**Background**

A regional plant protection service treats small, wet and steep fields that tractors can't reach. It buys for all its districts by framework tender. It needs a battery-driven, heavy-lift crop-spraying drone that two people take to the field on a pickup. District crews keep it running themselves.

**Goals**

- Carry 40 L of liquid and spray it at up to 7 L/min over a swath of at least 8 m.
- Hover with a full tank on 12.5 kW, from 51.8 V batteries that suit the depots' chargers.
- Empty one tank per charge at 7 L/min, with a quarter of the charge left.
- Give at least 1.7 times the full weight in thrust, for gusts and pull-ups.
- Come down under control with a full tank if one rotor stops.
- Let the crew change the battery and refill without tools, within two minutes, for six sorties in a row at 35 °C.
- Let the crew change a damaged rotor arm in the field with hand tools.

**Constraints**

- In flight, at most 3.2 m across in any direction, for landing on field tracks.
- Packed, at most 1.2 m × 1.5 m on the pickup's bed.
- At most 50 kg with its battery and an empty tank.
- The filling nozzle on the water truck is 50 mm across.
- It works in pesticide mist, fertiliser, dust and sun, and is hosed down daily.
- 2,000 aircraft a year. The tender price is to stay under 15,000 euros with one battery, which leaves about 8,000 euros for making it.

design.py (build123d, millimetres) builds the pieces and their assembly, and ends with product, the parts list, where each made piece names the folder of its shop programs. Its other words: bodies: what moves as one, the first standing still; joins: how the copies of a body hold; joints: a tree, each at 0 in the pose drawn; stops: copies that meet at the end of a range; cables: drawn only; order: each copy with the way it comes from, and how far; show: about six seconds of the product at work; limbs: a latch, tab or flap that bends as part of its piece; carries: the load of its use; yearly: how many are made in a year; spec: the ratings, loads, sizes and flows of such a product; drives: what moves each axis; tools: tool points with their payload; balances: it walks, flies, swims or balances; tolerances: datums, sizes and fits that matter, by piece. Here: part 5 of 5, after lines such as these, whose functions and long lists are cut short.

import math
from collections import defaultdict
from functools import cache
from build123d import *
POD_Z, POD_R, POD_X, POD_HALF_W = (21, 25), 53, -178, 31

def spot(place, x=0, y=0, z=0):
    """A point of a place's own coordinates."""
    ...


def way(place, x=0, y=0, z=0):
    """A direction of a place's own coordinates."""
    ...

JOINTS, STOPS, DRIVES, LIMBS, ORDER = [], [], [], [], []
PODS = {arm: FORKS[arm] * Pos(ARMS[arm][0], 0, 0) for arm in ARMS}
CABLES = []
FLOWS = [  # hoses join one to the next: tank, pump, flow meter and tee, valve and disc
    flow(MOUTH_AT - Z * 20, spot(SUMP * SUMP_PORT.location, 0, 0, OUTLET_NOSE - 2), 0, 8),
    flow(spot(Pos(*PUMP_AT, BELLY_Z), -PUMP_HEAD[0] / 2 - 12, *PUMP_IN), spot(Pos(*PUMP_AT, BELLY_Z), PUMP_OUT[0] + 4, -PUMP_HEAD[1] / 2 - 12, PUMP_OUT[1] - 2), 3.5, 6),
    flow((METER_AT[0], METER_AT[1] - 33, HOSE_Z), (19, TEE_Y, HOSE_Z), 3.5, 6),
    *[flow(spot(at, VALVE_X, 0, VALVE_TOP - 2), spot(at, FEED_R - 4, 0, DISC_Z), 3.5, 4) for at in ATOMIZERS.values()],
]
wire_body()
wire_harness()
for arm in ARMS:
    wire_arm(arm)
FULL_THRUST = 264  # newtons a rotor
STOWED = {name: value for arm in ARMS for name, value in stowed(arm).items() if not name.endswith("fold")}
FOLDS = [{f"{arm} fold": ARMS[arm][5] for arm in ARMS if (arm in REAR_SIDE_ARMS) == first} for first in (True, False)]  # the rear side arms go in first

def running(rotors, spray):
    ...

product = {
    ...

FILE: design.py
    # Rails
    #   51.8 V (14 cells, 60.9 V full), 258 A in a hover at 83 kg while spraying, 690 A for a few seconds at full thrust: battery (750 A), battery socket (400 A, 800 A peak),
    #     two 50 mm2 silicone leads side by side in the right beam, M10 terminals (500 A, 1000 A peak), distribution board. The battery's own switch, fuse and protection open it; pulling the battery isolates the aircraft.
    #   12 V 1 A, twice, each converter behind its own 2 A fuse. The first feeds only the flight controller, 0.6 A. The second feeds radar, flow meter and status lamp, 0.35 A, each behind a
    #     self-resetting fuse, and backs up the first through a diode.
    #   5 V 1 A: from the flight controller, for both receivers. 12 V 0.5 A: from each speed controller, for its lamp and valve.
    # Loads and their drivers
    #   Rotor motors, 42 A each in that hover, 114 A at full thrust: three phase leads and their plug from the speed controller in each pod; it has 51.8 V and the first CAN bus by its arm lead
    #     (2 x 6 mm2 silicone and a pair) and AS150U plugs (75 A, 150 A peak): one on the board, and for the three rear arms one more in the rear frame.
    #   Atomizer motors, 1.2 A, spray valves, 0.25 A, and arm lamps: from their arm's speed controller, each by a sealed plug. Pump, 3.5 A: its own driver, by an XT30 plug behind a 7 A fuse.
    #   Pump, radar and status lamp: the second CAN bus. Flow meter: a pulse input of the flight controller. Antennas: coaxial leads to their receivers.
    #   Stop: the radio's disarm command shuts all drivers off; the valves close without current.
    # Leads run in braided sleeve and are tied down near their plugs and along the stay; sleeves and ties aren't drawn
    "cables": CABLES,
    "order": ORDER,
    "show": [
        *[{"move": move, "seconds": 0.5} for move in (STOWED, *FOLDS)],
        *[{"move": {name: STOWED[name] * back for name in ("nose lock", "tail lock")}, "seconds": 0.2} for back in (0, 1)],
        *[{"move": dict.fromkeys(move, 0), "seconds": 0.5} for move in (*FOLDS[::-1], STOWED)],
        {"move": {"lid hooks": 3}, "seconds": 0.1},
        {"move": {"lid": 95}, "seconds": 0.4},
        {"move": {"lid": 0}, "seconds": 0.4},
        {"move": {"lid hooks": 0}, "seconds": 0.1},
        {"light": True, "seconds": 0.1},
        {"move": running(1, 0), "seconds": 0.9},
        {"move": running(7, 9), "seconds": 2.5, "steady": True},
    ],
    "spec": {"grams": 40000, "volts": 51.8, "watts": 12500, "flows": FLOWS,
             "loads": [{"on": f"Pod-{k}", "newtons": FULL_THRUST, "way": way(pod, 0, 0, 1), "at": spot(pod, 0, 0, POD_Z[1])} for k, pod in enumerate(PODS.values(), 1)]},
}
